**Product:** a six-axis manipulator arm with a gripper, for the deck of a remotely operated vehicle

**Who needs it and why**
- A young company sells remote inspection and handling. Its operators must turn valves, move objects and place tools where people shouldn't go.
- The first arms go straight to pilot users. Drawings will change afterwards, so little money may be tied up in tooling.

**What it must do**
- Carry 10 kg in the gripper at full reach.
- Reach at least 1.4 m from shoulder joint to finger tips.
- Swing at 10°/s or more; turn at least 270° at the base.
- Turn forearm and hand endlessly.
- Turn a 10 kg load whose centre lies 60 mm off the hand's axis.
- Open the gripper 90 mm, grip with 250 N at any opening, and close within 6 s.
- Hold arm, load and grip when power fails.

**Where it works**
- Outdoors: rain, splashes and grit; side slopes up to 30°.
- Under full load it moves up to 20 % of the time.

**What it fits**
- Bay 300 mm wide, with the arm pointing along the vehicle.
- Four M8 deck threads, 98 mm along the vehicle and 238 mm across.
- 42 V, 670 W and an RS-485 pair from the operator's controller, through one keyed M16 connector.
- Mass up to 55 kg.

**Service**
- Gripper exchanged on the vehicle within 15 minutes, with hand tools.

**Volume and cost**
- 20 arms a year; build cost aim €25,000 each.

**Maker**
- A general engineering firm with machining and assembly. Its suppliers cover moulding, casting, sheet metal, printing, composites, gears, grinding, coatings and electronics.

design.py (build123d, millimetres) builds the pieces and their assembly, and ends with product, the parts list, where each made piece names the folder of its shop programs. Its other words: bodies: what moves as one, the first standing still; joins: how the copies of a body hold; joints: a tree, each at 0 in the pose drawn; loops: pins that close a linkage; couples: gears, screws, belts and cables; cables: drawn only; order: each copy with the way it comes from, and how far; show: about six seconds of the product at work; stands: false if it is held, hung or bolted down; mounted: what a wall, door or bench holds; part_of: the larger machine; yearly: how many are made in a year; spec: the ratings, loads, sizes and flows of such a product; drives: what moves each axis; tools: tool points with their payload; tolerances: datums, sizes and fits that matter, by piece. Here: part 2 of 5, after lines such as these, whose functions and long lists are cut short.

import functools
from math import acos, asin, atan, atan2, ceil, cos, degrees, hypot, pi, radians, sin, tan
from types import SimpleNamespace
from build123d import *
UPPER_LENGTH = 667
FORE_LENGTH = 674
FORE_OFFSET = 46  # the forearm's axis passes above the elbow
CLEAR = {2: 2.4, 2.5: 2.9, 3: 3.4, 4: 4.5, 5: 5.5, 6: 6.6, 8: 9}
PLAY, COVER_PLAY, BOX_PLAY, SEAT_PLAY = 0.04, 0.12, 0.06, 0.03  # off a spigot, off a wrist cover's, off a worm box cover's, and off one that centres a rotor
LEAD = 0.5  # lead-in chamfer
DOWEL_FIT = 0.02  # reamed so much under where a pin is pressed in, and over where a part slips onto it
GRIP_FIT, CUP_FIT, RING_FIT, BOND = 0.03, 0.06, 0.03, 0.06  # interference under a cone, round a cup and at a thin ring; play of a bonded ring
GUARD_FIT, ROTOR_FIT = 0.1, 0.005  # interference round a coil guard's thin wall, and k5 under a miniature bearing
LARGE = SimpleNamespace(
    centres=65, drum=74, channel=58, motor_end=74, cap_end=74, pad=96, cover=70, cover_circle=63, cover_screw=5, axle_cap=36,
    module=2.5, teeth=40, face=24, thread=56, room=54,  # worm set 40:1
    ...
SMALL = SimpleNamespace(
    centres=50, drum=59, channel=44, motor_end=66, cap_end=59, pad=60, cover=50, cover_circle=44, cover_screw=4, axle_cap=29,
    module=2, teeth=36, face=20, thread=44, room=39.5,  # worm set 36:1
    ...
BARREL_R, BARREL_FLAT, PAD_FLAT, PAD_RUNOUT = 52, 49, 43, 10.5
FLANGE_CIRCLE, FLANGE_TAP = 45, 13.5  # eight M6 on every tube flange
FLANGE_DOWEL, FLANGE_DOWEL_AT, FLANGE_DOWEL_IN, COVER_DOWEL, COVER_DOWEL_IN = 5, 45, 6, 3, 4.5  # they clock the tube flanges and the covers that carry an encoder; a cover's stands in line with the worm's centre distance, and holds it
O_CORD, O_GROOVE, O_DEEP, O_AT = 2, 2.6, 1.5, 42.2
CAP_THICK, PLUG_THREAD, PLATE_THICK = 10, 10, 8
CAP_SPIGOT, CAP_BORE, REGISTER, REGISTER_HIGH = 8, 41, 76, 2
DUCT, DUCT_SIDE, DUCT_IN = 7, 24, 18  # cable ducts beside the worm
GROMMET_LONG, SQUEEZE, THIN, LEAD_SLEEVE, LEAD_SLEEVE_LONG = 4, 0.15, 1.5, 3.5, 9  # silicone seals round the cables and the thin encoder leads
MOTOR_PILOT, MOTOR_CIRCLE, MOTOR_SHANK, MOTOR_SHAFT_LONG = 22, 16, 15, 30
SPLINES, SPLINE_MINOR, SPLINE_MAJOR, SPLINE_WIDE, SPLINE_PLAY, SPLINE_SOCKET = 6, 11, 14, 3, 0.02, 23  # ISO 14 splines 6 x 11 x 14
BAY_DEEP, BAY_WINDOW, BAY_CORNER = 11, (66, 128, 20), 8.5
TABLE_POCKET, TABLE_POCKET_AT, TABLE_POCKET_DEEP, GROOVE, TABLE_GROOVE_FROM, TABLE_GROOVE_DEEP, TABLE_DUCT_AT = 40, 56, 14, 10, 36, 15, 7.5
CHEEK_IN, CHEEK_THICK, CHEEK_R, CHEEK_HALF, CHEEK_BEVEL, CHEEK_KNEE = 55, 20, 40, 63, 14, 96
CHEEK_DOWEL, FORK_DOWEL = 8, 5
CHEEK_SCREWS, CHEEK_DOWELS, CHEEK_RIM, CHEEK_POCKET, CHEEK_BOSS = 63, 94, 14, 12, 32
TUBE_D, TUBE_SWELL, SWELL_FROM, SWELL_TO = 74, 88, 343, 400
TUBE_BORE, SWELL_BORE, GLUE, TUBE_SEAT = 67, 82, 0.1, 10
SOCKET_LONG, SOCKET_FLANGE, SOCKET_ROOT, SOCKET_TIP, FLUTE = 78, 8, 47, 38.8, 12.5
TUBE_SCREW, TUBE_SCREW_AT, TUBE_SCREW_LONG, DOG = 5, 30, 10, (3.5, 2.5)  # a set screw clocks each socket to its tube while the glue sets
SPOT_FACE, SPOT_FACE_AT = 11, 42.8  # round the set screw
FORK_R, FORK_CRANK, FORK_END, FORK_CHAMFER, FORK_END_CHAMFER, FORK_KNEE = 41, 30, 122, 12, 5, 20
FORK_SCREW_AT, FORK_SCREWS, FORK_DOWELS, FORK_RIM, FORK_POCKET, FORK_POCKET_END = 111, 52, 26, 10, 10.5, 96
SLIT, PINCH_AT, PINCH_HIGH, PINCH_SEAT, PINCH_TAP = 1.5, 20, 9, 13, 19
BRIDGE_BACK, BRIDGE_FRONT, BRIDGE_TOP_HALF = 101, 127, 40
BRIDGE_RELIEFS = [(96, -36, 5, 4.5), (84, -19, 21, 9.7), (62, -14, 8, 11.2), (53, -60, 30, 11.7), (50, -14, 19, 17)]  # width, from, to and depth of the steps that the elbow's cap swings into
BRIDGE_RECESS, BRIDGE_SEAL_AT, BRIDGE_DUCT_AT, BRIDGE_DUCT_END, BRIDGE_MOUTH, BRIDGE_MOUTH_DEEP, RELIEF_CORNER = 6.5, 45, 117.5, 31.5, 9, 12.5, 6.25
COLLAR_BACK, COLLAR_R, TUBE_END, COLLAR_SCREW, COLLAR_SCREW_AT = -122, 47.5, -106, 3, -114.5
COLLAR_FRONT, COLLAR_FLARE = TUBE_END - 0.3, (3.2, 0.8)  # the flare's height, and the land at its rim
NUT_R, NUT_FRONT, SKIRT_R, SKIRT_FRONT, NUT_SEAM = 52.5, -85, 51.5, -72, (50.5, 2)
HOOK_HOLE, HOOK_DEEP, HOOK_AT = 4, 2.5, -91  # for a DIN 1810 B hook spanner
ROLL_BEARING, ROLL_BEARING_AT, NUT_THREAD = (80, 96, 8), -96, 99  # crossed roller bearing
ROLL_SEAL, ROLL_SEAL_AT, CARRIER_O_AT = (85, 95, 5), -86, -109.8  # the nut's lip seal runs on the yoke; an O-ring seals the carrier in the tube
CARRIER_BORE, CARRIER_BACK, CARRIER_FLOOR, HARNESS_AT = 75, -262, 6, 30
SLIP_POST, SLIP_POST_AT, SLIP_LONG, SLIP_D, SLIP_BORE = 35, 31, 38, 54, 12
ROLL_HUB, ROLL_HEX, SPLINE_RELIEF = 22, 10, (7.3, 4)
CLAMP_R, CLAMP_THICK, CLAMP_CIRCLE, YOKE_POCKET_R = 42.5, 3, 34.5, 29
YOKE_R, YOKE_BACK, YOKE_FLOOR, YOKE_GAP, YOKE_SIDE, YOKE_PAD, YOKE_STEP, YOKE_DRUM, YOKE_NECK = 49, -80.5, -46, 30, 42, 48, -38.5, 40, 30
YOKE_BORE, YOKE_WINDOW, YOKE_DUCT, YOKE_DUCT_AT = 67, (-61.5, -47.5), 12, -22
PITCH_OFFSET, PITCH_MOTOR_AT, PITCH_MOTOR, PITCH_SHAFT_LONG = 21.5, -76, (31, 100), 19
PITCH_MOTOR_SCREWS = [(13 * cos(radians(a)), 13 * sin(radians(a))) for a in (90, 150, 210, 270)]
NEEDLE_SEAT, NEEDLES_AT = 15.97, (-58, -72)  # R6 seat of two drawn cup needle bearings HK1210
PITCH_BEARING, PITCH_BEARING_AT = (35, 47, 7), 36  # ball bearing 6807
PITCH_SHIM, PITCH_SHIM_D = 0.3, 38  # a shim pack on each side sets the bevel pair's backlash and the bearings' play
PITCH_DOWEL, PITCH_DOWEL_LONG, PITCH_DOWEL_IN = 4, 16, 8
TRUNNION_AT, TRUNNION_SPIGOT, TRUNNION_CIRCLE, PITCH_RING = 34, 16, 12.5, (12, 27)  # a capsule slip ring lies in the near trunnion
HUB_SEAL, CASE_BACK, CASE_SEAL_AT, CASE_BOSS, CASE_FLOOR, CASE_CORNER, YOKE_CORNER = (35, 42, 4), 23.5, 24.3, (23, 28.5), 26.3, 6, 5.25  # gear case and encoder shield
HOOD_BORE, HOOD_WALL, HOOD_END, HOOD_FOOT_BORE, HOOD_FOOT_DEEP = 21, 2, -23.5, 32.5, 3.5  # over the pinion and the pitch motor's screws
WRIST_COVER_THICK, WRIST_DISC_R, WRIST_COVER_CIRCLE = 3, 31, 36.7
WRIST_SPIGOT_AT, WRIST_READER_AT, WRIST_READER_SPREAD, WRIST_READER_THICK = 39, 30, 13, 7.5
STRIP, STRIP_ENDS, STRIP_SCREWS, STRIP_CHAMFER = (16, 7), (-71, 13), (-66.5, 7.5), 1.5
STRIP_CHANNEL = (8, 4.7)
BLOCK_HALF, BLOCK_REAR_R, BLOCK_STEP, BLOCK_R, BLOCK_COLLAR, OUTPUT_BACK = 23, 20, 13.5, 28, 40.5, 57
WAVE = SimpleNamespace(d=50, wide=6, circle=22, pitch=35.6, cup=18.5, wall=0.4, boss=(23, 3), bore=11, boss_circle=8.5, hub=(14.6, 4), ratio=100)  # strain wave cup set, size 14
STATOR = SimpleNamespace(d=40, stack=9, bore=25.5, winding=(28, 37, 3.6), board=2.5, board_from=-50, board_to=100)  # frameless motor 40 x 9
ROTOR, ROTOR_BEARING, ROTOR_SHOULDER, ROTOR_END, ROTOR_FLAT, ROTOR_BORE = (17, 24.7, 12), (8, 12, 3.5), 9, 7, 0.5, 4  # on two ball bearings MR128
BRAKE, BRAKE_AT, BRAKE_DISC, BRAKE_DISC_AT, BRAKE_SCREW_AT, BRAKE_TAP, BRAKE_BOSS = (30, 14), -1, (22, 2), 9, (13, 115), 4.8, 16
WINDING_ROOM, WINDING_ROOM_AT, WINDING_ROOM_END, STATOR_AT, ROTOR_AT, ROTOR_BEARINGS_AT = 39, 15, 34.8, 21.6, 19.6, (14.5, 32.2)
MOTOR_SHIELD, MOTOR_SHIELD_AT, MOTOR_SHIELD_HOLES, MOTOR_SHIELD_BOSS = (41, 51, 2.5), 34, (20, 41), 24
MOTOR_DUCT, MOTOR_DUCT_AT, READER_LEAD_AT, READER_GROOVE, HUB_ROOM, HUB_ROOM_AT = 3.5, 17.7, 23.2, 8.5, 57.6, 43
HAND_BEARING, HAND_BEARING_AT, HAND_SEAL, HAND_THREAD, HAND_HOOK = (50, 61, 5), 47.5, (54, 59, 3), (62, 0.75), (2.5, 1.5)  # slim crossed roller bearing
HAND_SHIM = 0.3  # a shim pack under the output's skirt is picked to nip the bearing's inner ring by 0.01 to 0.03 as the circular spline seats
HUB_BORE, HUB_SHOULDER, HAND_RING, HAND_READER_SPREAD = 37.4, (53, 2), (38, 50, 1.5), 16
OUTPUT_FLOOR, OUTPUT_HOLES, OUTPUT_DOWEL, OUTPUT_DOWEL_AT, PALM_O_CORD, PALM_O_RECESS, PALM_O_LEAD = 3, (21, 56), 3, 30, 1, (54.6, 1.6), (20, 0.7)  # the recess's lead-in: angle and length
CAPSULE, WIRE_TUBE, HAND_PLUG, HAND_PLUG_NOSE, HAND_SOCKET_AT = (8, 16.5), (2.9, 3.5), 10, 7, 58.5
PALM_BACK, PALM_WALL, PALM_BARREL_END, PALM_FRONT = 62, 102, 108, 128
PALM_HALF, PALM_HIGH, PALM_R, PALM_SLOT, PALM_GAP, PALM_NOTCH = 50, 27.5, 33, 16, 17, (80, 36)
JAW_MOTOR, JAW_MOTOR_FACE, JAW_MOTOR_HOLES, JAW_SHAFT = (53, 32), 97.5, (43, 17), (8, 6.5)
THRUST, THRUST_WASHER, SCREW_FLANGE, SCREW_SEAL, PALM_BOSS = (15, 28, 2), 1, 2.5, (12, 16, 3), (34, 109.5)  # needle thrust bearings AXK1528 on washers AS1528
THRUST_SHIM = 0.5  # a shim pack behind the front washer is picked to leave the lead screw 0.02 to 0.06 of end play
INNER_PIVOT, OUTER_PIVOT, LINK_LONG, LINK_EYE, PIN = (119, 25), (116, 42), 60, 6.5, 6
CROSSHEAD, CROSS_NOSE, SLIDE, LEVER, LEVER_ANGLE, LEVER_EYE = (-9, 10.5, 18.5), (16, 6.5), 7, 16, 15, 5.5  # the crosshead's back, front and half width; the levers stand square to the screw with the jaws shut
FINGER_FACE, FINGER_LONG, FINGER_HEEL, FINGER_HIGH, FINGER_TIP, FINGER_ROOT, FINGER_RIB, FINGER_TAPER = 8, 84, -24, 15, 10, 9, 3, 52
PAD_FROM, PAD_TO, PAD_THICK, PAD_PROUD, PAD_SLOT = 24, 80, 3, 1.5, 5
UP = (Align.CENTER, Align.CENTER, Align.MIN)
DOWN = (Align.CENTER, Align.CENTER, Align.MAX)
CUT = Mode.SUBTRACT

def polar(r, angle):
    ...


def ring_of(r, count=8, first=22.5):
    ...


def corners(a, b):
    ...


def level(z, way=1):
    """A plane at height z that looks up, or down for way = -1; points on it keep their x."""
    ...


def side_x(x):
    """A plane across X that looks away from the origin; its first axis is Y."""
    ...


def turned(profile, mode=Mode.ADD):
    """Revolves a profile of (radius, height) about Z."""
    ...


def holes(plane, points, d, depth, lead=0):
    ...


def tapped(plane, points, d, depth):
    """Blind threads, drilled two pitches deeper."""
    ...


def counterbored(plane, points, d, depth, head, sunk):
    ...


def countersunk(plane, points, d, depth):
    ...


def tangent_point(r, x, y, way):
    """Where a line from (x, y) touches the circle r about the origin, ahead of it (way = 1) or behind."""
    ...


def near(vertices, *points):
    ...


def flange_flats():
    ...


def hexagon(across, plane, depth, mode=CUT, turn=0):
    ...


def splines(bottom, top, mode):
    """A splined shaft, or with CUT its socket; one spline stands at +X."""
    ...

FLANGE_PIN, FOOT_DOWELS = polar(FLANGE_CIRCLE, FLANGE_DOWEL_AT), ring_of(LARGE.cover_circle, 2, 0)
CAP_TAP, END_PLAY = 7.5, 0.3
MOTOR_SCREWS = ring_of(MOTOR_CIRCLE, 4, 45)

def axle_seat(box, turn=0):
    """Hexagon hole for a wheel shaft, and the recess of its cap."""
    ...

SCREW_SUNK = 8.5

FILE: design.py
# ================================================================ tubes, sockets and the elbow fork
SOCKET = [
    (REGISTER / 2, 0, LEAD), (BARREL_R, 0, LEAD), (BARREL_R, SOCKET_FLANGE, LEAD), (SOCKET_ROOT, SOCKET_FLANGE), (SOCKET_TIP, SOCKET_LONG), (TUBE_D / 2 + GLUE, SOCKET_LONG, LEAD),
    (TUBE_D / 2 + GLUE, TUBE_SEAT), (TUBE_BORE / 2, TUBE_SEAT), (TUBE_BORE / 2, REGISTER_HIGH + 0.5), (REGISTER / 2, REGISTER_HIGH + 0.5),
]


def dog_hole(z, way):
    """Takes the dog point of a socket's set screw."""
    holes(side_x(way * TUBE_D / 2), [(0, way * z)], DOG[0] + 2 * PLAY, TUBE_D / 2 - TUBE_BORE / 2 + 1)


def make_tube_socket():
    with BuildPart() as part:
        turned(SOCKET)
        flange_flats()
        with BuildSketch(level(SOCKET_FLANGE)):  # flutes over the screws leave eight ribs
            with PolarLocations(FLANGE_CIRCLE + FLUTE + 0.3, 8, 22.5):
                SlotCenterToCenter(2 * FLUTE, FLUTE)
        extrude(amount=SOCKET_LONG, mode=CUT)
        holes(level(SOCKET_FLANGE), ring_of(FLANGE_CIRCLE), CLEAR[6], SOCKET_FLANGE)
        holes(level(0, -1), [(FLANGE_PIN[0], -FLANGE_PIN[1])], FLANGE_DOWEL + DOWEL_FIT, FLANGE_DOWEL_IN + 0.5)
        holes(side_x(-SOCKET_ROOT), [(0, -TUBE_SCREW_AT)], TUBE_SCREW, SOCKET_ROOT - TUBE_BORE / 2)
        holes(side_x(-SOCKET_ROOT), [(0, -TUBE_SCREW_AT)], SPOT_FACE, SOCKET_ROOT - SPOT_FACE_AT)
    return part.part


UPPER_TUBE_FROM = LARGE.motor_end + PLATE_THICK + TUBE_SEAT
UPPER_TUBE_TO = UPPER_LENGTH - SMALL.motor_end - PLATE_THICK - TUBE_SEAT


def make_upper_tube():
    with BuildPart() as part:
        turned([(TUBE_BORE / 2, UPPER_TUBE_FROM), (TUBE_D / 2, UPPER_TUBE_FROM, LEAD), (TUBE_D / 2, UPPER_TUBE_TO, LEAD), (TUBE_BORE / 2, UPPER_TUBE_TO)])
        dog_hole(UPPER_TUBE_FROM + TUBE_SCREW_AT - TUBE_SEAT, -1)
        dog_hole(UPPER_TUBE_TO - TUBE_SCREW_AT + TUBE_SEAT, 1)
    return part.part


def radial_planes(r, z):
    """Eight planes round the collar, each looking outward."""
    return [Plane((*polar(r, a), z), x_dir=(0, 0, 1), z_dir=(*polar(1, a), 0)) for a in (22.5 + 45 * k for k in range(8))]


def make_forearm_tube():
    """Wound on a mandrel; it swells toward the wrist to take the wrist's drives, and its mouth leads their O-ring in."""
    start, end = BRIDGE_FRONT + TUBE_SEAT, FORE_LENGTH + TUBE_END
    with BuildPart() as part:
        with BuildSketch(Plane.XZ) as wall:
            bends = [(TUBE_D / 2, SWELL_FROM), (TUBE_SWELL / 2, SWELL_TO), (SWELL_BORE / 2, SWELL_TO), (TUBE_BORE / 2, SWELL_FROM)]
            Polygon((TUBE_BORE / 2, start), (TUBE_D / 2, start), *bends[:2], (TUBE_SWELL / 2, end), (SWELL_BORE / 2 + 0.7, end), (SWELL_BORE / 2, end - 2), *bends[2:], align=None)
            fillet(near(wall.vertices(), *bends), 200)
        revolve(axis=Axis.Z)
        for plane in radial_planes(TUBE_SWELL / 2, FORE_LENGTH + COLLAR_SCREW_AT):
            holes(plane, [(0, 0)], CLEAR[COLLAR_SCREW], 6)
        dog_hole(BRIDGE_FRONT + TUBE_SCREW_AT, 1)
    return part.part


def fork_outline(half):
    """The cranked outline of a fork arm, half wide about its middle line."""
    knee = FORE_OFFSET / tan(radians(FORK_CRANK))
    shift = half * tan(radians(FORK_CRANK / 2))
    knees = [(knee + shift, FORE_OFFSET - half), (knee - shift, FORE_OFFSET + half)]
    with BuildSketch() as outline:
        Circle(half)
        Polygon(polar(half, FORK_CRANK - 90), knees[0], (FORK_END, FORE_OFFSET - half), (FORK_END, FORE_OFFSET + half), knees[1], polar(half, FORK_CRANK + 90), align=None)
        fillet(near(outline.vertices(), *knees), FORK_KNEE if half == FORK_R else BAY_CORNER)
    return outline.sketch


def fork_points(apart):
    return [(FORK_SCREW_AT, FORE_OFFSET + way * apart / 2) for way in (-1, 1)]


def fork_plate(way):
    """An arm of the fork, X along its crank: way is 1 for the near one, whose outside looks along +Z, and -1 for its mirror image."""
    with BuildPart() as plate:
        extrude(fork_outline(FORK_R), CHEEK_THICK)
        chamfer([e for e in plate.edges().group_by(Axis.Z)[-1] if e.center().X < FORK_END - 1], FORK_CHAMFER)
        with BuildSketch(Plane.XZ):
            Polygon((FORK_END + 1, CHEEK_THICK - FORK_END_CHAMFER - 1), (FORK_END + 1, CHEEK_THICK + 1), (FORK_END - FORK_END_CHAMFER - 1, CHEEK_THICK + 1), align=None)
        extrude(amount=FORK_END, both=True, mode=CUT)
        with BuildSketch() as pocket:
            add(fork_outline(FORK_R - FORK_RIM))
            Rectangle(2 * CHEEK_BOSS, 3 * FORK_R, rotation=FORK_CRANK, mode=CUT)
            with Locations((FORK_POCKET_END + FORK_R, FORE_OFFSET)):
                Rectangle(2 * FORK_R, 2 * FORK_R, mode=CUT)
            ends = [v for v in pocket.vertices() if v.X > FORK_POCKET_END - 0.01 or v.X * cos(radians(FORK_CRANK)) + v.Y * sin(radians(FORK_CRANK)) < CHEEK_BOSS + 0.01]
            fillet(ends, 5.5)
            if way > 0:  # cable grooves to the shaft and to the bridge
                SlotCenterPoint(polar(CHEEK_BOSS / 2, FORK_CRANK), polar(CHEEK_BOSS + 1, FORK_CRANK), GROOVE)
                SlotCenterPoint((BRIDGE_BACK, FORE_OFFSET), (BRIDGE_DUCT_AT - 2, FORE_OFFSET), GROOVE)
        extrude(amount=FORK_POCKET, mode=CUT)
        axle_seat(SMALL, turn=FORK_CRANK + 30)
        counterbored(level(CHEEK_THICK), fork_points(FORK_SCREWS), 8, CHEEK_THICK, 14, SCREW_SUNK)
        holes(level(0, -1), [(x, -y) for x, y in fork_points(FORK_DOWELS)], FORK_DOWEL + DOWEL_FIT, 7)
    with BuildPart() as part:
        add(plate.part, rotation=(0, 0, -FORK_CRANK))
        if way < 0:
            mirror(about=Plane.XY, mode=Mode.REPLACE)
    return part.part


def fork_arm(way):
    """The hub is slit, and a pinch screw clamps it on the shaft's hexagon."""
    across = Plane((-PINCH_AT, 0, way * PINCH_HIGH), x_dir=(1, 0, 0), z_dir=(0, -1, 0))
    with BuildPart() as part:
        add(fork_plate(way))
        with Locations((-FORK_R, 0, 0)):
            Box(2 * FORK_R, SLIT, 2 * CHEEK_THICK, mode=CUT)
        counterbored(across.offset(FORK_R), [(0, 0)], 8, FORK_R, 14, FORK_R - PINCH_SEAT)
        tapped(across, [(0, 0)], 8, PINCH_TAP)
    return part.part


def make_near_fork_arm():
    return fork_arm(1)


def make_far_fork_arm():
    return fork_arm(-1)


def make_fork_bridge():
    """Joins the fork's arms and carries the forearm's socket on z = 0."""
    thick = BRIDGE_FRONT - BRIDGE_BACK
    with BuildPart() as part:
        with BuildSketch():
            half = [(BRIDGE_TOP_HALF, -BARREL_FLAT), (CHEEK_IN, -FORK_R), (CHEEK_IN, FORK_R), (BRIDGE_TOP_HALF, BARREL_FLAT)]
            Polygon(*half, *[(-x, -y) for x, y in half], align=None)
        extrude(amount=-thick)
        with BuildSketch(Plane.XZ):  # the ends slope down to the arms
            half = [(CHEEK_IN, -thick), (CHEEK_IN, FORK_END - BRIDGE_FRONT), (CHEEK_IN + FORK_END - BRIDGE_FRONT, 0)]
            Polygon(*half, *[(-x, z) for x, z in half[::-1]], align=None)
        extrude(amount=BARREL_R, both=True, mode=Mode.INTERSECT)
        turned([(0, 0), (REGISTER / 2 - PLAY / 2, 0), (REGISTER / 2 - PLAY / 2, REGISTER_HIGH, LEAD), (0, REGISTER_HIGH)])
        holes(level(REGISTER_HIGH), [(0, 0)], TUBE_BORE, BRIDGE_RECESS + REGISTER_HIGH)
        for wide, low, high, deep in BRIDGE_RELIEFS:
            with BuildSketch(level(-thick)), Locations((0, (low + high) / 2)):
                RectangleRounded(wide, high - low, RELIEF_CORNER)
            extrude(amount=deep, mode=CUT)
        tapped(level(0), ring_of(FLANGE_CIRCLE), 6, FLANGE_TAP)
        holes(level(0), [(-FLANGE_PIN[0], -FLANGE_PIN[1])], FLANGE_DOWEL - DOWEL_FIT, FLANGE_DOWEL_IN + 0.5)
        for way in (1, -1):
            end = Plane((way * CHEEK_IN, 0, FORK_SCREW_AT - BRIDGE_FRONT), x_dir=(0, 1, 0), z_dir=(way, 0, 0))
            tapped(end, ring_of(FORK_SCREWS / 2, 2, 0), 8, 15.4)
            holes(end, ring_of(FORK_DOWELS / 2, 2, 0), FORK_DOWEL - DOWEL_FIT, 6)
        holes(side_x(-CHEEK_IN), [(0, BRIDGE_FRONT - BRIDGE_DUCT_AT)], DUCT, CHEEK_IN - BRIDGE_DUCT_END)  # the bus cable's way from the near arm into the tube
        holes(level(REGISTER_HIGH), [(-BRIDGE_DUCT_END, 0)], BRIDGE_MOUTH, REGISTER_HIGH + BRIDGE_MOUTH_DEEP)
    return part.part


# ================================================================ wrist: Z runs along the forearm, X is the pitch axis
ROLL_BEARING_FRONT = ROLL_BEARING_AT + ROLL_BEARING[2]
OUTER_RING_R = (ROLL_BEARING[1] - RING_FIT) / 2
COLLAR = [
    (TUBE_SWELL / 2 + GLUE, COLLAR_BACK, 0.3), (COLLAR_R, COLLAR_BACK, 2), (COLLAR_R, COLLAR_FRONT - sum(COLLAR_FLARE)),
    (COLLAR_R + COLLAR_FLARE[0], COLLAR_FRONT - COLLAR_FLARE[1]), (COLLAR_R + COLLAR_FLARE[0], COLLAR_FRONT), (TUBE_SWELL / 2 + GLUE, COLLAR_FRONT, LEAD),
]
NUT_THREAD_END = ROLL_BEARING_AT - 3.5
BEARING_NUT = [
    (NUT_THREAD / 2, TUBE_END, LEAD), (NUT_R, TUBE_END, 1), (NUT_R, NUT_FRONT, LEAD), (NUT_SEAM[0], NUT_FRONT), (NUT_SEAM[0], NUT_FRONT + NUT_SEAM[1]), (SKIRT_R, NUT_FRONT + NUT_SEAM[1]), (SKIRT_R, SKIRT_FRONT, LEAD), (YOKE_R + 0.3, SKIRT_FRONT, 0.3),
    (YOKE_R + 0.3, ROLL_SEAL_AT + ROLL_SEAL[2]), (ROLL_SEAL[1] / 2, ROLL_SEAL_AT + ROLL_SEAL[2], LEAD), (ROLL_SEAL[1] / 2, ROLL_SEAL_AT), (OUTER_RING_R - 2.5, ROLL_SEAL_AT),
    (OUTER_RING_R - 2.5, ROLL_BEARING_FRONT), (OUTER_RING_R, ROLL_BEARING_FRONT), (OUTER_RING_R, NUT_THREAD_END + 2, LEAD), (NUT_THREAD / 2 + 0.2, NUT_THREAD_END + 2), (NUT_THREAD / 2 + 0.2, NUT_THREAD_END), (NUT_THREAD / 2, NUT_THREAD_END),
]
CARRIER_IN = CARRIER_BACK + CARRIER_FLOOR
CARRIER_NOSE, CARRIER_R, CARRIER_O_R = ROLL_BEARING_AT - 2, SWELL_BORE / 2 - 0.05, SWELL_BORE / 2 - O_DEEP
CARRIER = [
    (MOTOR_PILOT / 2 + 0.01, CARRIER_BACK, LEAD), (CARRIER_R, CARRIER_BACK, 1), (CARRIER_R, CARRIER_O_AT - O_GROOVE / 2), (CARRIER_O_R, CARRIER_O_AT - O_GROOVE / 2),
    (CARRIER_O_R, CARRIER_O_AT + O_GROOVE / 2), (CARRIER_R, CARRIER_O_AT + O_GROOVE / 2), (CARRIER_R, TUBE_END), (NUT_THREAD / 2, TUBE_END), (NUT_THREAD / 2, CARRIER_NOSE, LEAD),
    (OUTER_RING_R - PLAY / 2, CARRIER_NOSE), (OUTER_RING_R - PLAY / 2, ROLL_BEARING_AT, 0.3), (OUTER_RING_R - 3, ROLL_BEARING_AT), (OUTER_RING_R - 3, TUBE_END + 3), (CARRIER_BORE / 2, TUBE_END + 3, LEAD),
    (CARRIER_BORE / 2, CARRIER_IN), (MOTOR_PILOT / 2 + 0.01, CARRIER_IN),
]
SLIP_POSTS = ring_of(SLIP_POST_AT, 2, 0)
HOOK_PLANES = [Plane((*polar(NUT_R, a), HOOK_AT), x_dir=(0, 0, 1), z_dir=(*polar(1, a), 0)) for a in (0, 270)]


def make_tube_collar():
    with BuildPart() as part:
        turned(COLLAR)
        for plane in radial_planes(COLLAR_R, COLLAR_SCREW_AT):
            countersunk(plane, [(0, 0)], COLLAR_SCREW, 6)
    return part.part


def make_bearing_nut():
    """Screws onto the carrier, M99 x 1, and clamps the outer ring of the forearm roll bearing; its skirt keeps grit from the lip seal that it carries."""
    with BuildPart() as part:
        turned(BEARING_NUT)
        for plane in HOOK_PLANES:
            holes(plane, [(0, 0)], HOOK_HOLE, HOOK_DEEP)
    return part.part


def make_drive_carrier():
    """A cup inside the forearm tube: the roll motor sits behind its floor, the slip ring and the pitch motor turn inside it."""
    with BuildPart() as part:
        turned(CARRIER)
        holes(level(CARRIER_IN), MOTOR_SCREWS, CLEAR[4], CARRIER_FLOOR)
        holes(level(CARRIER_IN), SLIP_POSTS, CLEAR[3], CARRIER_FLOOR)
        holes(level(CARRIER_IN), ring_of(HARNESS_AT, 2, 90), 8, CARRIER_FLOOR)  # for the harness, and for a face spanner against the nut
        for plane in radial_planes(SWELL_BORE / 2, COLLAR_SCREW_AT):
            holes(plane, [(0, 0)], COLLAR_SCREW, 6)
    return part.part


ROLL_SHAFT_BACK, ROLL_SHAFT_END, ROLL_SHAFT_R, SLIP_AT = CARRIER_IN + 5.5, YOKE_FLOOR - GROMMET_LONG, ROLL_HEX * 0.56, CARRIER_IN + SLIP_POST
ROLL_SOCKET_END, ROLL_SOCKET_R = ROLL_SHAFT_BACK + SPLINE_SOCKET, (SPLINE_MINOR + SPLINE_PLAY) / 2
ROLL_RELIEF_AT = ROLL_SOCKET_END - SPLINE_RELIEF[1]
ROLL_SHAFT = [
    (0, ROLL_SOCKET_END + 2), (ROLL_SOCKET_R, ROLL_SOCKET_END + 2), (ROLL_SOCKET_R, ROLL_SOCKET_END), (SPLINE_RELIEF[0], ROLL_SOCKET_END), (SPLINE_RELIEF[0], ROLL_RELIEF_AT), (ROLL_SOCKET_R, ROLL_RELIEF_AT), (ROLL_SOCKET_R, ROLL_SHAFT_BACK, 1), (ROLL_HUB / 2, ROLL_SHAFT_BACK, LEAD),
    (ROLL_HUB / 2, SLIP_AT - 1, LEAD), (SLIP_BORE / 2, SLIP_AT - 1), (SLIP_BORE / 2, SLIP_AT + SLIP_LONG), (ROLL_SHAFT_R, SLIP_AT + SLIP_LONG + 2), (ROLL_SHAFT_R, ROLL_SHAFT_END, 1), (0, ROLL_SHAFT_END),
]


def make_roll_shaft():
    """Its hub takes the roll motor's splined shaft, with a groove for the broach to run out in; it passes the slip ring and the pitch motor, and its hexagon is pressed into the yoke."""
    with BuildPart() as part:
        turned(ROLL_SHAFT)
        splines(ROLL_SHAFT_BACK, ROLL_RELIEF_AT + 1, CUT)
        with BuildSketch(level(PITCH_MOTOR_AT)):
            Circle(SLIP_BORE)
            RegularPolygon((ROLL_HEX + GRIP_FIT) / 2, 6, major_radius=False, rotation=30, mode=CUT)
        extrude(amount=YOKE_FLOOR - PITCH_MOTOR_AT, mode=CUT)
    return part.part


CLAMP_SCREWS = [polar(CLAMP_CIRCLE, 60 * k) for k in range(1, 6)]
NECK_R, NECK_BACK = (ROLL_BEARING[0] + RING_FIT) / 2, ROLL_BEARING_AT + 0.2
YOKE_BLANK_R = 58.5
YOKE = [
    (0, NECK_BACK), (NECK_R, NECK_BACK, LEAD), (NECK_R, ROLL_BEARING_FRONT), (ROLL_SEAL[0] / 2, ROLL_BEARING_FRONT, LEAD), (ROLL_SEAL[0] / 2, YOKE_BACK), (YOKE_R, YOKE_BACK, LEAD),
    (YOKE_R, YOKE_FLOOR), (YOKE_BLANK_R, YOKE_FLOOR + 2 * (YOKE_BLANK_R - YOKE_R)), (YOKE_BLANK_R, YOKE_DRUM + 1), (0, YOKE_DRUM + 1),
]


def yoke_pocket():
    """Room for the roll shaft, the pitch motor and the hand's cable."""
    with BuildSketch() as room:
        Circle(YOKE_POCKET_R)
        with Locations((PITCH_OFFSET, 0)):
            Circle(PITCH_MOTOR[0] / 2 + 0.5)
    return room.sketch

def make_bearing_clamp():
    with BuildPart() as part:
        with BuildSketch():
            Circle(CLAMP_R)
            add(yoke_pocket(), mode=CUT)
        extrude(amount=CLAMP_THICK)
        holes(level(CLAMP_THICK), CLAMP_SCREWS, CLEAR[3], CLAMP_THICK)
    return part.part


def make_wrist_yoke():
    ty, tz = tangent_point(YOKE_DRUM, YOKE_NECK, YOKE_FLOOR, 1)
    wide = YOKE_BLANK_R + 1
    with BuildPart() as part:
        turned(YOKE)
        with BuildSketch(Plane.YZ) as side:
            Circle(YOKE_DRUM)
            half = [(wide, NECK_BACK), (wide, YOKE_FLOOR), (YOKE_NECK, YOKE_FLOOR), (ty, tz)]
            Polygon(*half, *[(-y, z) for y, z in half[::-1]], align=None)
            fillet(near(side.vertices(), (YOKE_NECK, YOKE_FLOOR), (-YOKE_NECK, YOKE_FLOOR)), BAY_CORNER)
        extrude(amount=wide, both=True, mode=Mode.INTERSECT)
        with BuildSketch(Plane.XZ) as top:
            half = [(YOKE_PAD, NECK_BACK), (YOKE_PAD, YOKE_STEP), (YOKE_SIDE, YOKE_STEP), (YOKE_SIDE, wide), (YOKE_GAP, wide), (YOKE_GAP, YOKE_FLOOR)]
            Polygon(*half, *[(-x, z) for x, z in half[::-1]], align=None)
            fillet(near(top.vertices(), (YOKE_GAP, YOKE_FLOOR), (-YOKE_GAP, YOKE_FLOOR)), YOKE_CORNER)
        extrude(amount=wide, both=True, mode=Mode.INTERSECT)
        extrude(Pos(0, 0, NECK_BACK) * yoke_pocket(), PITCH_MOTOR_AT - NECK_BACK, mode=CUT)
        seat = level(PITCH_MOTOR_AT, -1)
        holes(seat, [(PITCH_OFFSET, 0)], NEEDLE_SEAT, YOKE_FLOOR - PITCH_MOTOR_AT + 6, lead=LEAD)
        holes(seat, [(PITCH_OFFSET + x, y) for x, y in PITCH_MOTOR_SCREWS], CLEAR[3], YOKE_FLOOR - PITCH_MOTOR_AT)
        holes(seat, [(YOKE_DUCT_AT, 0)], YOKE_DUCT, YOKE_WINDOW[1] - PITCH_MOTOR_AT - 2)
        hexagon(ROLL_HEX, level(PITCH_MOTOR_AT), YOKE_FLOOR - PITCH_MOTOR_AT, turn=30)
        holes(level(YOKE_FLOOR), [(0, 0)], YOKE_DUCT, GROMMET_LONG)  # a plug closes the hexagon's corners
        tapped(level(NECK_BACK, -1), CLAMP_SCREWS, 3, 8)
        for way in (1, -1):
            holes(side_x(way * YOKE_PAD), [(0, 0)], 2 * (YOKE_DRUM + GLUE), YOKE_PAD - YOKE_SIDE)  # the pad meets the wrist cover's land
            holes(side_x(way * YOKE_SIDE), [(0, 0)], YOKE_BORE, YOKE_SIDE, lead=LEAD)
            holes(side_x(way * YOKE_SIDE), ring_of(WRIST_COVER_CIRCLE), CLEAR[3], YOKE_SIDE - YOKE_GAP)
            tapped(side_x(way * YOKE_PAD), [(0, way * STRIP_SCREWS[0])], 3, 6)
        with BuildSketch(side_x(-YOKE_PAD)), Locations((0, -sum(YOKE_WINDOW) / 2)):  # the hand's cable comes out here
            SlotOverall(YOKE_WINDOW[1] - YOKE_WINDOW[0], STRIP_CHANNEL[0], rotation=90)
        extrude(amount=YOKE_DUCT / 4 - YOKE_DUCT_AT - YOKE_PAD, mode=CUT)
    return part.part


PITCH_BEARING_END = PITCH_BEARING_AT + PITCH_BEARING[2]
PITCH_JOURNAL, PITCH_SEAT = (PITCH_BEARING[0] + RING_FIT / 2) / 2, (PITCH_BEARING[1] - RING_FIT) / 2
WRIST_COVER_FACE = YOKE_SIDE + WRIST_COVER_THICK
WRIST_COVER = [
    (0, PITCH_BEARING_END + 0.6), (PITCH_BEARING[1] / 2 - 2, PITCH_BEARING_END + 0.6), (PITCH_BEARING[1] / 2 - 2, PITCH_BEARING_END), (PITCH_SEAT, PITCH_BEARING_END), (PITCH_SEAT, PITCH_BEARING_AT, LEAD),
    (PITCH_BEARING[1] / 2 + 3, PITCH_BEARING_AT, LEAD), (PITCH_BEARING[1] / 2 + 3, WRIST_SPIGOT_AT), (YOKE_BORE / 2 - COVER_PLAY / 2, WRIST_SPIGOT_AT, 0.3), (YOKE_BORE / 2 - COVER_PLAY / 2, YOKE_SIDE), (YOKE_DRUM, YOKE_SIDE),
    (YOKE_DRUM, YOKE_PAD), (0, YOKE_PAD),
]
WRIST_READER_SCREWS = [polar(WRIST_READER_AT, 180 + way * WRIST_READER_SPREAD) for way in (-1, 1)]
WRIST_LEAD_HOLE, WRIST_CABLE_SLOT = 27.5, (-13, 4)
BLOCK_PILOT, TRUNNION_BORE = 2.5, PITCH_RING[0] + BOND
TRUNNION = [
    (TRUNNION_BORE / 2, BLOCK_HALF - BLOCK_PILOT + 0.5), (TRUNNION_SPIGOT / 2 - PLAY / 2, BLOCK_HALF - BLOCK_PILOT + 0.5, LEAD), (TRUNNION_SPIGOT / 2 - PLAY / 2, TRUNNION_AT), (PITCH_SHIM_D / 2, TRUNNION_AT),
    (PITCH_SHIM_D / 2, PITCH_BEARING_AT - PITCH_SHIM), (PITCH_JOURNAL, PITCH_BEARING_AT - PITCH_SHIM), (PITCH_JOURNAL, PITCH_BEARING_END, LEAD), (TRUNNION_BORE / 2, PITCH_BEARING_END, LEAD),
]
TRUNNION_SCREWS, PITCH_DOWELS, TRUNNION_SUNK = ring_of(TRUNNION_CIRCLE, 6, 30), ring_of(TRUNNION_CIRCLE, 2, 60), 6


def make_wrist_cover():
    """Carries a pitch bearing; Z is the pitch axis and the forearm lies toward -X. A land runs from its raised disc to the yoke's pad, so that the cable cover is bedded all round."""
    half = STRIP[0] / 2 + 1
    with BuildPart() as part:
        with BuildSketch(level(WRIST_COVER_FACE)) as raised:
            Circle(WRIST_DISC_R)
            Rectangle(YOKE_DRUM + 2, 2 * half, align=(Align.MAX, Align.CENTER))
            fillet(near(raised.vertices(), (-WRIST_DISC_R, half), (-WRIST_DISC_R, -half)), 4.25)
        extrude(amount=YOKE_PAD - WRIST_COVER_FACE)
        chamfer(part.edges().group_by(Axis.Z)[-1], 1)
        Cylinder(YOKE_DRUM + 3, WRIST_COVER_FACE, align=UP)
        turned(WRIST_COVER, Mode.INTERSECT)
        holes(level(WRIST_COVER_FACE), ring_of(WRIST_COVER_CIRCLE), CLEAR[3], WRIST_COVER_THICK)
        holes(level(YOKE_PAD), [(STRIP_SCREWS[1], 0)], 3, YOKE_PAD - PITCH_BEARING_END)
        holes(level(YOKE_PAD), [(-WRIST_LEAD_HOLE - 1, 0)], LEAD_SLEEVE, YOKE_PAD - WRIST_SPIGOT_AT)
        tapped(level(WRIST_SPIGOT_AT, -1), WRIST_READER_SCREWS, 2, 4.2)
        with BuildSketch(level(YOKE_PAD)), Locations((sum(WRIST_CABLE_SLOT) / 2, 0)):
            SlotOverall(WRIST_CABLE_SLOT[1] - WRIST_CABLE_SLOT[0], STRIP_CHANNEL[0])
        extrude(amount=PITCH_BEARING_END - YOKE_PAD, mode=CUT)
    return part.part


def make_wrist_trunnion():
    with BuildPart() as part:
        turned(TRUNNION)
        counterbored(level(PITCH_BEARING_END), TRUNNION_SCREWS, 3, PITCH_BEARING_END - TRUNNION_AT, 6, TRUNNION_SUNK)
    return part.part


def make_cable_cover():
    """The raised strip on each side of the wrist, from the yoke's pad to the pitch axis."""
    with BuildPart() as part:
        with BuildSketch() as outline, Locations((sum(STRIP_ENDS) / 2, 0)):
            Rectangle(STRIP_ENDS[1] - STRIP_ENDS[0], STRIP[0])
            fillet(outline.vertices().group_by(Axis.X)[-1], STRIP[0] / 2 - 0.5)
        extrude(amount=STRIP[1])
        chamfer([e for e in part.edges().group_by(Axis.Z)[-1] if e.center().X > STRIP_ENDS[0] + 1], STRIP_CHAMFER)
        with BuildSketch(), Locations(((YOKE_WINDOW[0] + WRIST_CABLE_SLOT[1]) / 2, 0)):
            SlotOverall(WRIST_CABLE_SLOT[1] - YOKE_WINDOW[0], STRIP_CHANNEL[0])
        extrude(amount=STRIP_CHANNEL[1], mode=CUT)
        countersunk(level(STRIP[1]), [(x, 0) for x in STRIP_SCREWS], 3, STRIP[1])
    return part.part


SEAL_SEAT_R, SEAL_LIP_R = HUB_SEAL[1] / 2, HUB_SEAL[1] / 2 - 1.5
SHIELD = [
    (SEAL_LIP_R, CASE_BACK), (YOKE_DRUM, CASE_BACK, LEAD), (YOKE_DRUM, YOKE_GAP), (YOKE_BORE / 2, YOKE_GAP), (YOKE_BORE / 2, CASE_BOSS[1]),
    (SEAL_SEAT_R, CASE_BOSS[1], 0.3), (SEAL_SEAT_R, CASE_SEAL_AT), (SEAL_LIP_R, CASE_SEAL_AT),
]
HOOD_HALF, HOOD_FOOT_HALF, HOOD_FOOT_END = HOOD_BORE / 2 + HOOD_WALL, HOOD_FOOT_BORE / 2 + HOOD_WALL, YOKE_FLOOR + HOOD_FOOT_DEEP + HOOD_WALL


def make_encoder_shield():
    """Closes the near arm of the yoke from inside, with a lip seal on the encoder disc's hub; the wrist cover's screws go into it."""
    with BuildPart() as part:
        turned(SHIELD)
        holes(level(YOKE_GAP), ring_of(WRIST_COVER_CIRCLE), 3, YOKE_GAP - CASE_BACK)
    return part.part


def make_gear_case():
    """Closes the far arm likewise and hoods the pinion, so that the bevel pair and the needle bearings run in grease. Z is the pitch axis and the yoke's floor lies toward -X."""
    tx, ty = tangent_point(YOKE_DRUM, YOKE_FLOOR, HOOD_FOOT_HALF, -1)
    floor = Plane((YOKE_FLOOR, 0, PITCH_OFFSET), z_dir=(-1, 0, 0))
    with BuildPart() as part:
        with BuildSketch(level(CASE_BACK)):
            Circle(YOKE_DRUM)
            Polygon((YOKE_FLOOR, -HOOD_FOOT_HALF), (tx, -ty), (tx, ty), (YOKE_FLOOR, HOOD_FOOT_HALF), align=None)
        extrude(amount=YOKE_GAP - CASE_BACK)
        with BuildSketch(level(CASE_BACK)) as hood:
            half = [(YOKE_FLOOR, -HOOD_FOOT_HALF), (HOOD_FOOT_END, -HOOD_FOOT_HALF), (HOOD_FOOT_END, -HOOD_HALF), (HOOD_END + HOOD_WALL, -HOOD_HALF)]
            Polygon(*half, *[(x, -y) for x, y in half[::-1]], align=None)
            fillet(near(hood.vertices(), (HOOD_FOOT_END, -HOOD_HALF), (HOOD_FOOT_END, HOOD_HALF)), 3.25)
        extrude(amount=PITCH_OFFSET - HOOD_HALF - CASE_BACK)
        with Locations((YOKE_FLOOR, 0, PITCH_OFFSET - HOOD_FOOT_HALF)):
            Box(HOOD_FOOT_END - YOKE_FLOOR, 2 * HOOD_FOOT_HALF, HOOD_HALF, align=(Align.MIN, Align.CENTER, Align.MIN))
        with BuildSketch(Plane.XZ) as gap:  # it follows the corner of the yoke's gap
            Polygon((YOKE_FLOOR, 0), (YOKE_DRUM + 1, 0), (YOKE_DRUM + 1, YOKE_GAP), (YOKE_FLOOR, YOKE_GAP), align=None)
            fillet(near(gap.vertices(), (YOKE_FLOOR, YOKE_GAP)), CASE_CORNER)
        extrude(amount=YOKE_DRUM + 1, both=True, mode=Mode.INTERSECT)
        turned([(0, CASE_BACK), (SEAL_LIP_R, CASE_BACK), (SEAL_LIP_R, CASE_SEAL_AT), (SEAL_SEAT_R, CASE_SEAL_AT), (SEAL_SEAT_R, CASE_BOSS[1], 0.3), CASE_BOSS, (CASE_BOSS[0], CASE_FLOOR),
                (YOKE_BORE / 2, CASE_FLOOR), (YOKE_BORE / 2, YOKE_GAP), (0, YOKE_GAP)], CUT)
        holes(floor, [(0, 0)], HOOD_BORE, HOOD_END - YOKE_FLOOR)
        holes(floor, [(0, 0)], HOOD_FOOT_BORE, HOOD_FOOT_DEEP)
        holes(level(YOKE_GAP), ring_of(WRIST_COVER_CIRCLE), 3, YOKE_GAP - CASE_BACK)
    return part.part


# ================================================================ wrist block and roll drive: Z runs along the hand. The flexspline is held, and the circular spline turns the hand.
OUTPUT_SCREWS, OUTPUT_PIN, BRAKE_SCREWS = corners(*OUTPUT_HOLES), (OUTPUT_DOWEL_AT, 0), ring_of(BRAKE_SCREW_AT[0], 2, BRAKE_SCREW_AT[1])
SPLINE_SCREWS, CUP_SCREWS, MOTOR_SHIELD_SCREWS = ring_of(WAVE.circle, 6, 30), ring_of(WAVE.boss_circle, 6, 0), corners(*MOTOR_SHIELD_HOLES)
SPLINE_AT, HAND_RING_R = PALM_BACK - WAVE.wide, (HAND_BEARING[1] - RING_FIT / 2) / 2
CUP_AT, BRAKE_FRONT, MOTOR_SHIELD_FACE, OUTPUT_FRONT = SPLINE_AT - WAVE.cup, BRAKE_AT + BRAKE[1], MOTOR_SHIELD_AT + MOTOR_SHIELD[2], PALM_BACK + OUTPUT_FLOOR
HAND_BEARING_FRONT, HUB_BACK, BLOCK_NOSE, HAND_NUT_FRONT = HAND_BEARING_AT + HAND_BEARING[2], HAND_BEARING_AT - HUB_SHOULDER[1], HAND_BEARING_AT - 2, OUTPUT_BACK - END_PLAY
BLOCK_BLANK_R = 31
BLOCK = [
    (0, -BLOCK_REAR_R - 1), (BLOCK_BLANK_R, -BLOCK_REAR_R - 1), (BLOCK_BLANK_R, BLOCK_STEP), (BLOCK_R, BLOCK_STEP), (BLOCK_R, BLOCK_COLLAR), (HAND_THREAD[0] / 2, BLOCK_COLLAR), (HAND_THREAD[0] / 2, BLOCK_NOSE - LEAD),
    (HAND_RING_R - SEAT_PLAY / 2, BLOCK_NOSE), (HAND_RING_R - SEAT_PLAY / 2, HAND_BEARING_AT, 0.3), (HUB_ROOM / 2, HAND_BEARING_AT), (HUB_ROOM / 2, HUB_ROOM_AT), ((STATOR.d + BOND) / 2, HUB_ROOM_AT), ((STATOR.d + BOND) / 2, STATOR_AT),
    (WINDING_ROOM / 2, STATOR_AT), (WINDING_ROOM / 2, WINDING_ROOM_AT, 1), (BRAKE[0] / 2, WINDING_ROOM_AT, 0.3), (BRAKE[0] / 2, BRAKE_AT), (0, BRAKE_AT),
]
CAPSULE_AT = BRAKE_AT - 0.5 - CAPSULE[1]


def motor_shield_outline(room=0):
    with BuildSketch() as outline:
        Circle(MOTOR_SHIELD[1] / 2 + room)
        Rectangle(MOTOR_SHIELD[0] + 2 * room, 2 * MOTOR_SHIELD[1], mode=Mode.INTERSECT)
        fillet(outline.vertices(), 5 + room)
    return outline.sketch


def make_wrist_block():
    """Swings in the yoke about X. Along Z it houses the hand's slip ring, the brake, the motor and its shield, and its collar takes the nut of the hand's bearing."""
    with BuildPart() as part:
        turned(BLOCK)
        with BuildSketch(Plane.YZ):
            Circle(BLOCK_REAR_R)
            Rectangle(2 * BLOCK_REAR_R, BLOCK_STEP, align=(Align.CENTER, Align.MIN))
            with Locations((0, BLOCK_STEP)):
                Rectangle(3 * PALM_R, PALM_BACK, align=(Align.CENTER, Align.MIN))
        extrude(amount=PALM_R + 1, both=True, mode=Mode.INTERSECT)
        with Locations(*[(way * (BLOCK_HALF + PALM_R / 2), 0, BLOCK_COLLAR) for way in (1, -1)]):  # flats for the hubs of gear and encoder
            Box(PALM_R, 3 * PALM_R, 2 * BLOCK_COLLAR, align=DOWN, mode=CUT)
        extrude(Pos(0, 0, MOTOR_SHIELD_AT) * motor_shield_outline(0.3), HUB_ROOM_AT - MOTOR_SHIELD_AT, mode=CUT)
        tapped(level(MOTOR_SHIELD_AT), MOTOR_SHIELD_SCREWS, 2.5, 6.5)
        holes(level(MOTOR_SHIELD_AT), [(0, STATOR.d / 2)], READER_GROOVE, MOTOR_SHIELD_AT - WINDING_ROOM_AT)  # the encoder's lead passes the stator
        holes(level(STATOR_AT), [(MOTOR_DUCT_AT, 0)], MOTOR_DUCT, STATOR_AT)
        tapped(level(BRAKE_AT), BRAKE_SCREWS, 2, BRAKE_TAP)
        holes(level(BRAKE_AT), [(0, 0)], CAPSULE[0] + GLUE, BRAKE_AT - CAPSULE_AT)
        for way in (1, -1):  # one bore seats both trunnions
            holes(side_x(way * BLOCK_HALF), [(0, 0)], TRUNNION_SPIGOT, BLOCK_HALF, lead=LEAD)
        for way in (1, -1):
            tapped(side_x(way * BLOCK_HALF), [(y, z) for z, y in TRUNNION_SCREWS], 3, 6.8)
        holes(side_x(BLOCK_HALF), [(y, z) for z, y in PITCH_DOWELS], PITCH_DOWEL - DOWEL_FIT, PITCH_DOWEL_IN + 1)  # the pitch gear drives through these
    return part.part


ROTOR_SEAT, ROTOR_JOURNAL, ROTOR_LIP = (ROTOR_BEARING[1] + PLAY) / 2, (ROTOR_BEARING[0] + ROTOR_FIT) / 2, ROTOR_BEARING[1] / 2 - 0.6
REAR_BEARING_END, FRONT_BEARING_END = (z + ROTOR_BEARING[2] for z in ROTOR_BEARINGS_AT)
ROTOR_BACK, ROTOR_FRONT, WAVE_SEAT = BRAKE_DISC_AT - 1, HAND_SOCKET_AT - 0.5, SPLINE_AT - WAVE.hub[1]
BRAKE_PLATE = [
    (ROTOR_LIP, BRAKE_FRONT), ((BRAKE[0] - SEAT_PLAY) / 2, BRAKE_FRONT), ((BRAKE[0] - SEAT_PLAY) / 2, WINDING_ROOM_AT), (BRAKE_BOSS / 2, WINDING_ROOM_AT), (BRAKE_BOSS / 2, REAR_BEARING_END),
    (ROTOR_SEAT, REAR_BEARING_END, 0.3), (ROTOR_SEAT, ROTOR_BEARINGS_AT[0]), (ROTOR_LIP, ROTOR_BEARINGS_AT[0]),
]
SHIELD_SPIGOT, SHIELD_PILOT, SHIELD_BORE = (STATOR.d + BOND - SEAT_PLAY) / 2, (WAVE.bore - SEAT_PLAY) / 2, ROTOR_BEARING[0] / 2 + 0.25
SHIELD_SEAT_END = FRONT_BEARING_END + END_PLAY  # the rear bearing places the rotor; the front one is bonded where it comes to lie
MOTOR_SHIELD_BLANK = [
    (ROTOR_SEAT, ROTOR_BEARINGS_AT[1], 0.3), (SHIELD_SPIGOT, ROTOR_BEARINGS_AT[1], 0.3), (SHIELD_SPIGOT, MOTOR_SHIELD_AT), (MOTOR_SHIELD[1] / 2, MOTOR_SHIELD_AT), (MOTOR_SHIELD[1] / 2, MOTOR_SHIELD_FACE),
    (WAVE.boss[0] / 2, MOTOR_SHIELD_FACE), (WAVE.boss[0] / 2, CUP_AT), (SHIELD_PILOT, CUP_AT), (SHIELD_PILOT, CUP_AT + 2, 0.3), (SHIELD_BORE, CUP_AT + 2),
    (SHIELD_BORE, SHIELD_SEAT_END), (ROTOR_SEAT, SHIELD_SEAT_END),
]
ROTOR_SHAFT = [
    (ROTOR_BORE / 2, ROTOR_BACK), ((ROTOR_END - PLAY) / 2, ROTOR_BACK, 0.3), ((ROTOR_END - PLAY) / 2, BRAKE_FRONT + 0.5), (ROTOR_JOURNAL, BRAKE_FRONT + 1), (ROTOR_JOURNAL, REAR_BEARING_END), (ROTOR_SHOULDER / 2, REAR_BEARING_END),
    (ROTOR_SHOULDER / 2, ROTOR_AT - 1), (ROTOR[0] / 2 + 1, ROTOR_AT - 1), (ROTOR[0] / 2 + 1, ROTOR_AT), ((ROTOR[0] - PLAY) / 2, ROTOR_AT), ((ROTOR[0] - PLAY) / 2, ROTOR_AT + ROTOR[2], LEAD), (ROTOR_SHOULDER / 2, ROTOR_AT + ROTOR[2]),
    (ROTOR_SHOULDER / 2, ROTOR_BEARINGS_AT[1]), (ROTOR_JOURNAL, ROTOR_BEARINGS_AT[1]), (ROTOR_JOURNAL, FRONT_BEARING_END), (ROTOR_JOURNAL - PLAY, FRONT_BEARING_END + 1), (ROTOR_JOURNAL - PLAY, WAVE_SEAT),
    ((ROTOR_END - PLAY) / 2, WAVE_SEAT), ((ROTOR_END - PLAY) / 2, ROTOR_FRONT, 0.3), (ROTOR_BORE / 2, ROTOR_FRONT),
]
HUB_JOURNAL = (HAND_BEARING[0] + RING_FIT / 2) / 2
HAND_HUB = [(HUB_BORE / 2, HUB_BACK, LEAD), (HUB_SHOULDER[0] / 2, HUB_BACK, 0.3), (HUB_SHOULDER[0] / 2, HAND_BEARING_AT), (HUB_JOURNAL, HAND_BEARING_AT), (HUB_JOURNAL, SPLINE_AT, 0.3), (HUB_BORE / 2, SPLINE_AT, LEAD)]
OUTPUT_BORE, OUTPUT_SKIRT_END = (WAVE.d + PLAY) / 2, HAND_BEARING_FRONT + HAND_SHIM
OUTPUT = [
    (OUTPUT_BORE, OUTPUT_SKIRT_END, 0.3), (HAND_SEAL[0] / 2, OUTPUT_SKIRT_END, LEAD), (HAND_SEAL[0] / 2, OUTPUT_BACK), (PALM_R, OUTPUT_BACK, 0.3), (PALM_R, PALM_BACK, 0.3), (JAW_MOTOR[0] / 2, PALM_BACK), (JAW_MOTOR[0] / 2, OUTPUT_FRONT, 0.3),
    ((HAND_PLUG + GLUE) / 2, OUTPUT_FRONT), ((HAND_PLUG + GLUE) / 2, PALM_BACK + 0.5), (HUB_BORE / 2, PALM_BACK + 0.5), (HUB_BORE / 2, PALM_BACK), (OUTPUT_BORE, PALM_BACK),
]
HAND_NUT_BACK, HAND_THREAD_END, HAND_SEAL_AT = BLOCK_COLLAR + 0.2, BLOCK_NOSE - 1, HAND_NUT_FRONT - HAND_SEAL[2]
HAND_NUT = [
    (HAND_THREAD[0] / 2, HAND_NUT_BACK, 0.3), (PALM_R, HAND_NUT_BACK, 0.3), (PALM_R, HAND_NUT_FRONT, 0.3), (HAND_SEAL[1] / 2, HAND_NUT_FRONT, 0.3), (HAND_SEAL[1] / 2, HAND_SEAL_AT), (HUB_ROOM / 2, HAND_SEAL_AT), (HUB_ROOM / 2, HAND_BEARING_FRONT),
    (HAND_RING_R, HAND_BEARING_FRONT), (HAND_RING_R, HAND_THREAD_END + 1.5, 0.3), (HAND_THREAD[0] / 2 + 0.2, HAND_THREAD_END + 1.5), (HAND_THREAD[0] / 2 + 0.2, HAND_THREAD_END), (HAND_THREAD[0] / 2, HAND_THREAD_END),
]
HAND_HOOK_PLANES = [Plane((way * PALM_R, 0, HAND_SEAL_AT), x_dir=(0, 0, 1), z_dir=(way, 0, 0)) for way in (1, -1)]


def make_brake_plate():
    """Lies on the brake, under the same screws, and carries the rotor's rear bearing."""
    with BuildPart() as part:
        turned(BRAKE_PLATE)
        holes(level(WINDING_ROOM_AT), BRAKE_SCREWS, CLEAR[2], WINDING_ROOM_AT - BRAKE_FRONT)
    return part.part


def make_motor_shield():
    """Carries the rotor's front bearing and the flexspline, and keeps the gear's grease from motor and brake."""
    with BuildPart() as part:
        turned(MOTOR_SHIELD_BLANK)
        extrude(motor_shield_outline(), PALM_BACK, mode=Mode.INTERSECT)
        with BuildSketch():  # room for the winding
            Circle(STATOR.winding[1] / 2 + 0.5)
            Circle(MOTOR_SHIELD_BOSS / 2, mode=CUT)
        extrude(amount=WINDING_ROOM_END, mode=CUT)
        holes(level(CUP_AT), CUP_SCREWS, 3, CUP_AT - ROTOR_BEARINGS_AT[1])
        holes(level(MOTOR_SHIELD_FACE), [*MOTOR_SHIELD_SCREWS, (0, READER_LEAD_AT)], CLEAR[2.5], MOTOR_SHIELD[2])
    return part.part


def make_rotor_shaft():
    """Hollow for the hand's wires. A flat at each end drives the brake's disc and the wave generator."""
    with BuildPart() as part:
        turned(ROTOR_SHAFT)
        for start, end in ((ROTOR_BACK, BRAKE_FRONT), (WAVE_SEAT, ROTOR_FRONT)):
            with Locations((ROTOR_END - ROTOR_FLAT - PLAY / 2, 0, start)):
                Box(ROTOR_END, ROTOR_END, end - start, align=UP, mode=CUT)
    return part.part


def make_wrist_roll_hub():
    """Turns round the flexspline's cup in the crossed roller bearing."""
    with BuildPart() as part:
        turned(HAND_HUB)
        tapped(level(SPLINE_AT), SPLINE_SCREWS, 3, 8)
    return part.part


def make_wrist_roll_output():
    """Its screws clamp the circular spline and the bearing's inner ring to the hub. The seal runs on its skirt, and the gripper is screwed to its rim."""
    with BuildPart() as part:
        turned(OUTPUT)
        countersunk(level(OUTPUT_FRONT), SPLINE_SCREWS, 3, OUTPUT_FLOOR)
        holes(level(PALM_BACK), OUTPUT_SCREWS, 3, PALM_BACK - OUTPUT_BACK)
        holes(level(PALM_BACK), [OUTPUT_PIN], OUTPUT_DOWEL + DOWEL_FIT, PALM_BACK - OUTPUT_BACK)
    return part.part


def make_wrist_roll_nut():
    """Screws onto the block's collar, M62 x 0.75, clamps the bearing's outer ring and carries the seal."""
    with BuildPart() as part:
        turned(HAND_NUT)
        for plane in HAND_HOOK_PLANES:
            holes(plane, [(0, 0)], *HAND_HOOK)
    return part.part


# ================================================================ gripper: X runs along the hand, the jaws open along Y
def link_angle(opening):
    return degrees(asin((opening / 2 + FINGER_FACE + PAD_PROUD - INNER_PIVOT[1]) / LINK_LONG))


PIN_STEP = (OUTER_PIVOT[0] - INNER_PIVOT[0], OUTER_PIVOT[1] - INNER_PIVOT[1])
PALM_PINS = [(x, way * y) for way in (1, -1) for x, y in (INNER_PIVOT, OUTER_PIVOT)]
SCREW_FLANGE_AT = JAW_MOTOR_FACE + THRUST_WASHER + THRUST[2]
THRUST_END, SLOT_FLOOR = SCREW_FLANGE_AT + SCREW_FLANGE + THRUST[2] + THRUST_WASHER + THRUST_SHIM, INNER_PIVOT[1] - LEVER - SLIDE / 2 - END_PLAY


def lever_pin(opening):
    x, y = polar(LEVER, link_angle(opening) + LEVER_ANGLE - 90)
    return INNER_PIVOT[0] + x, INNER_PIVOT[1] + y


def crosshead_at(opening):
    return lever_pin(opening)[0]


def make_gripper_body():
    """The jaw drive goes in from the back, and the screw pulls against the front wall."""
    with BuildPart() as part:
        with BuildSketch(Plane.YZ.offset(PALM_BACK)) as section:
            Circle(PALM_R)
            Rectangle(2 * PALM_HALF, 2 * PALM_HIGH)
            fillet([v for v in section.vertices() if 1 < abs(v.X) < PALM_R], BAY_CORNER)
        extrude(amount=PALM_BARREL_END - PALM_BACK)
        with BuildSketch() as ears:
            with Locations(*[((PALM_BARREL_END + PALM_FRONT) / 2, way * (PALM_GAP + PALM_HALF) / 2) for way in (-1, 1)]):
                Rectangle(PALM_FRONT - PALM_BARREL_END, PALM_HALF - PALM_GAP)
            chamfer(ears.vertices().group_by(Axis.X)[-1], 3)
        extrude(amount=PALM_HIGH, both=True)
        with Locations((PALM_FRONT, 0, 0)):  # slot for the links
            Box(2 * (PALM_FRONT - PALM_BARREL_END), 2 * PALM_HALF, 2 * PALM_SLOT, mode=CUT)
        with BuildSketch(side_x(PALM_WALL)), Locations(*ring_of(PALM_GAP + PALM_HALF / 2 + 0.5, 2, 0)):
            RectangleRounded(PALM_HALF, 2 * PALM_SLOT, 4.25)
        extrude(amount=PALM_BARREL_END - PALM_WALL, mode=CUT)
        with BuildSketch(side_x(PALM_BARREL_END)):  # boss over the thrust bearings
            Circle(PALM_BOSS[0] / 2)
        extrude(amount=PALM_BOSS[1] - PALM_BARREL_END)
        with BuildSketch(Plane.YZ.offset(PALM_BACK)), Locations((PALM_NOTCH[1] + PALM_SLOT, 0), (-PALM_NOTCH[1] - PALM_SLOT, 0)):
            RectangleRounded(2 * PALM_SLOT, 2 * PALM_SLOT, 4.25)
        extrude(amount=PALM_NOTCH[0] - PALM_BACK, mode=CUT)
        back = side_x(PALM_BACK).reverse()
        holes(back, [(0, 0)], *PALM_O_RECESS)
        with Locations(back):  # lead-in for the O-ring, ISO 3601-2
            Cone(PALM_O_RECESS[0] / 2, PALM_O_RECESS[0] / 2 + PALM_O_LEAD[1] * tan(radians(PALM_O_LEAD[0])), PALM_O_LEAD[1], align=DOWN, mode=CUT)
        holes(back, [(0, 0)], JAW_MOTOR[0] + PLAY, JAW_MOTOR_FACE - PALM_BACK)
        holes(back, [(0, 0)], THRUST[1] + END_PLAY, THRUST_END - PALM_BACK)
        holes(side_x(PALM_BOSS[1]), [(0, 0)], SCREW_SEAL[1], PALM_BOSS[1] - THRUST_END, lead=0.3)
        holes(side_x(PALM_WALL), corners(*JAW_MOTOR_HOLES), CLEAR[3], PALM_WALL - JAW_MOTOR_FACE)
        holes(back, OUTPUT_SCREWS, CLEAR[3], PALM_BARREL_END - PALM_BACK)  # the finished gripper is screwed on from the front
        holes(back, [OUTPUT_PIN], OUTPUT_DOWEL - DOWEL_FIT, 6.5)
        holes(level(PALM_HIGH), PALM_PINS, PIN - DOWEL_FIT, 2 * PALM_HIGH)
    return part.part
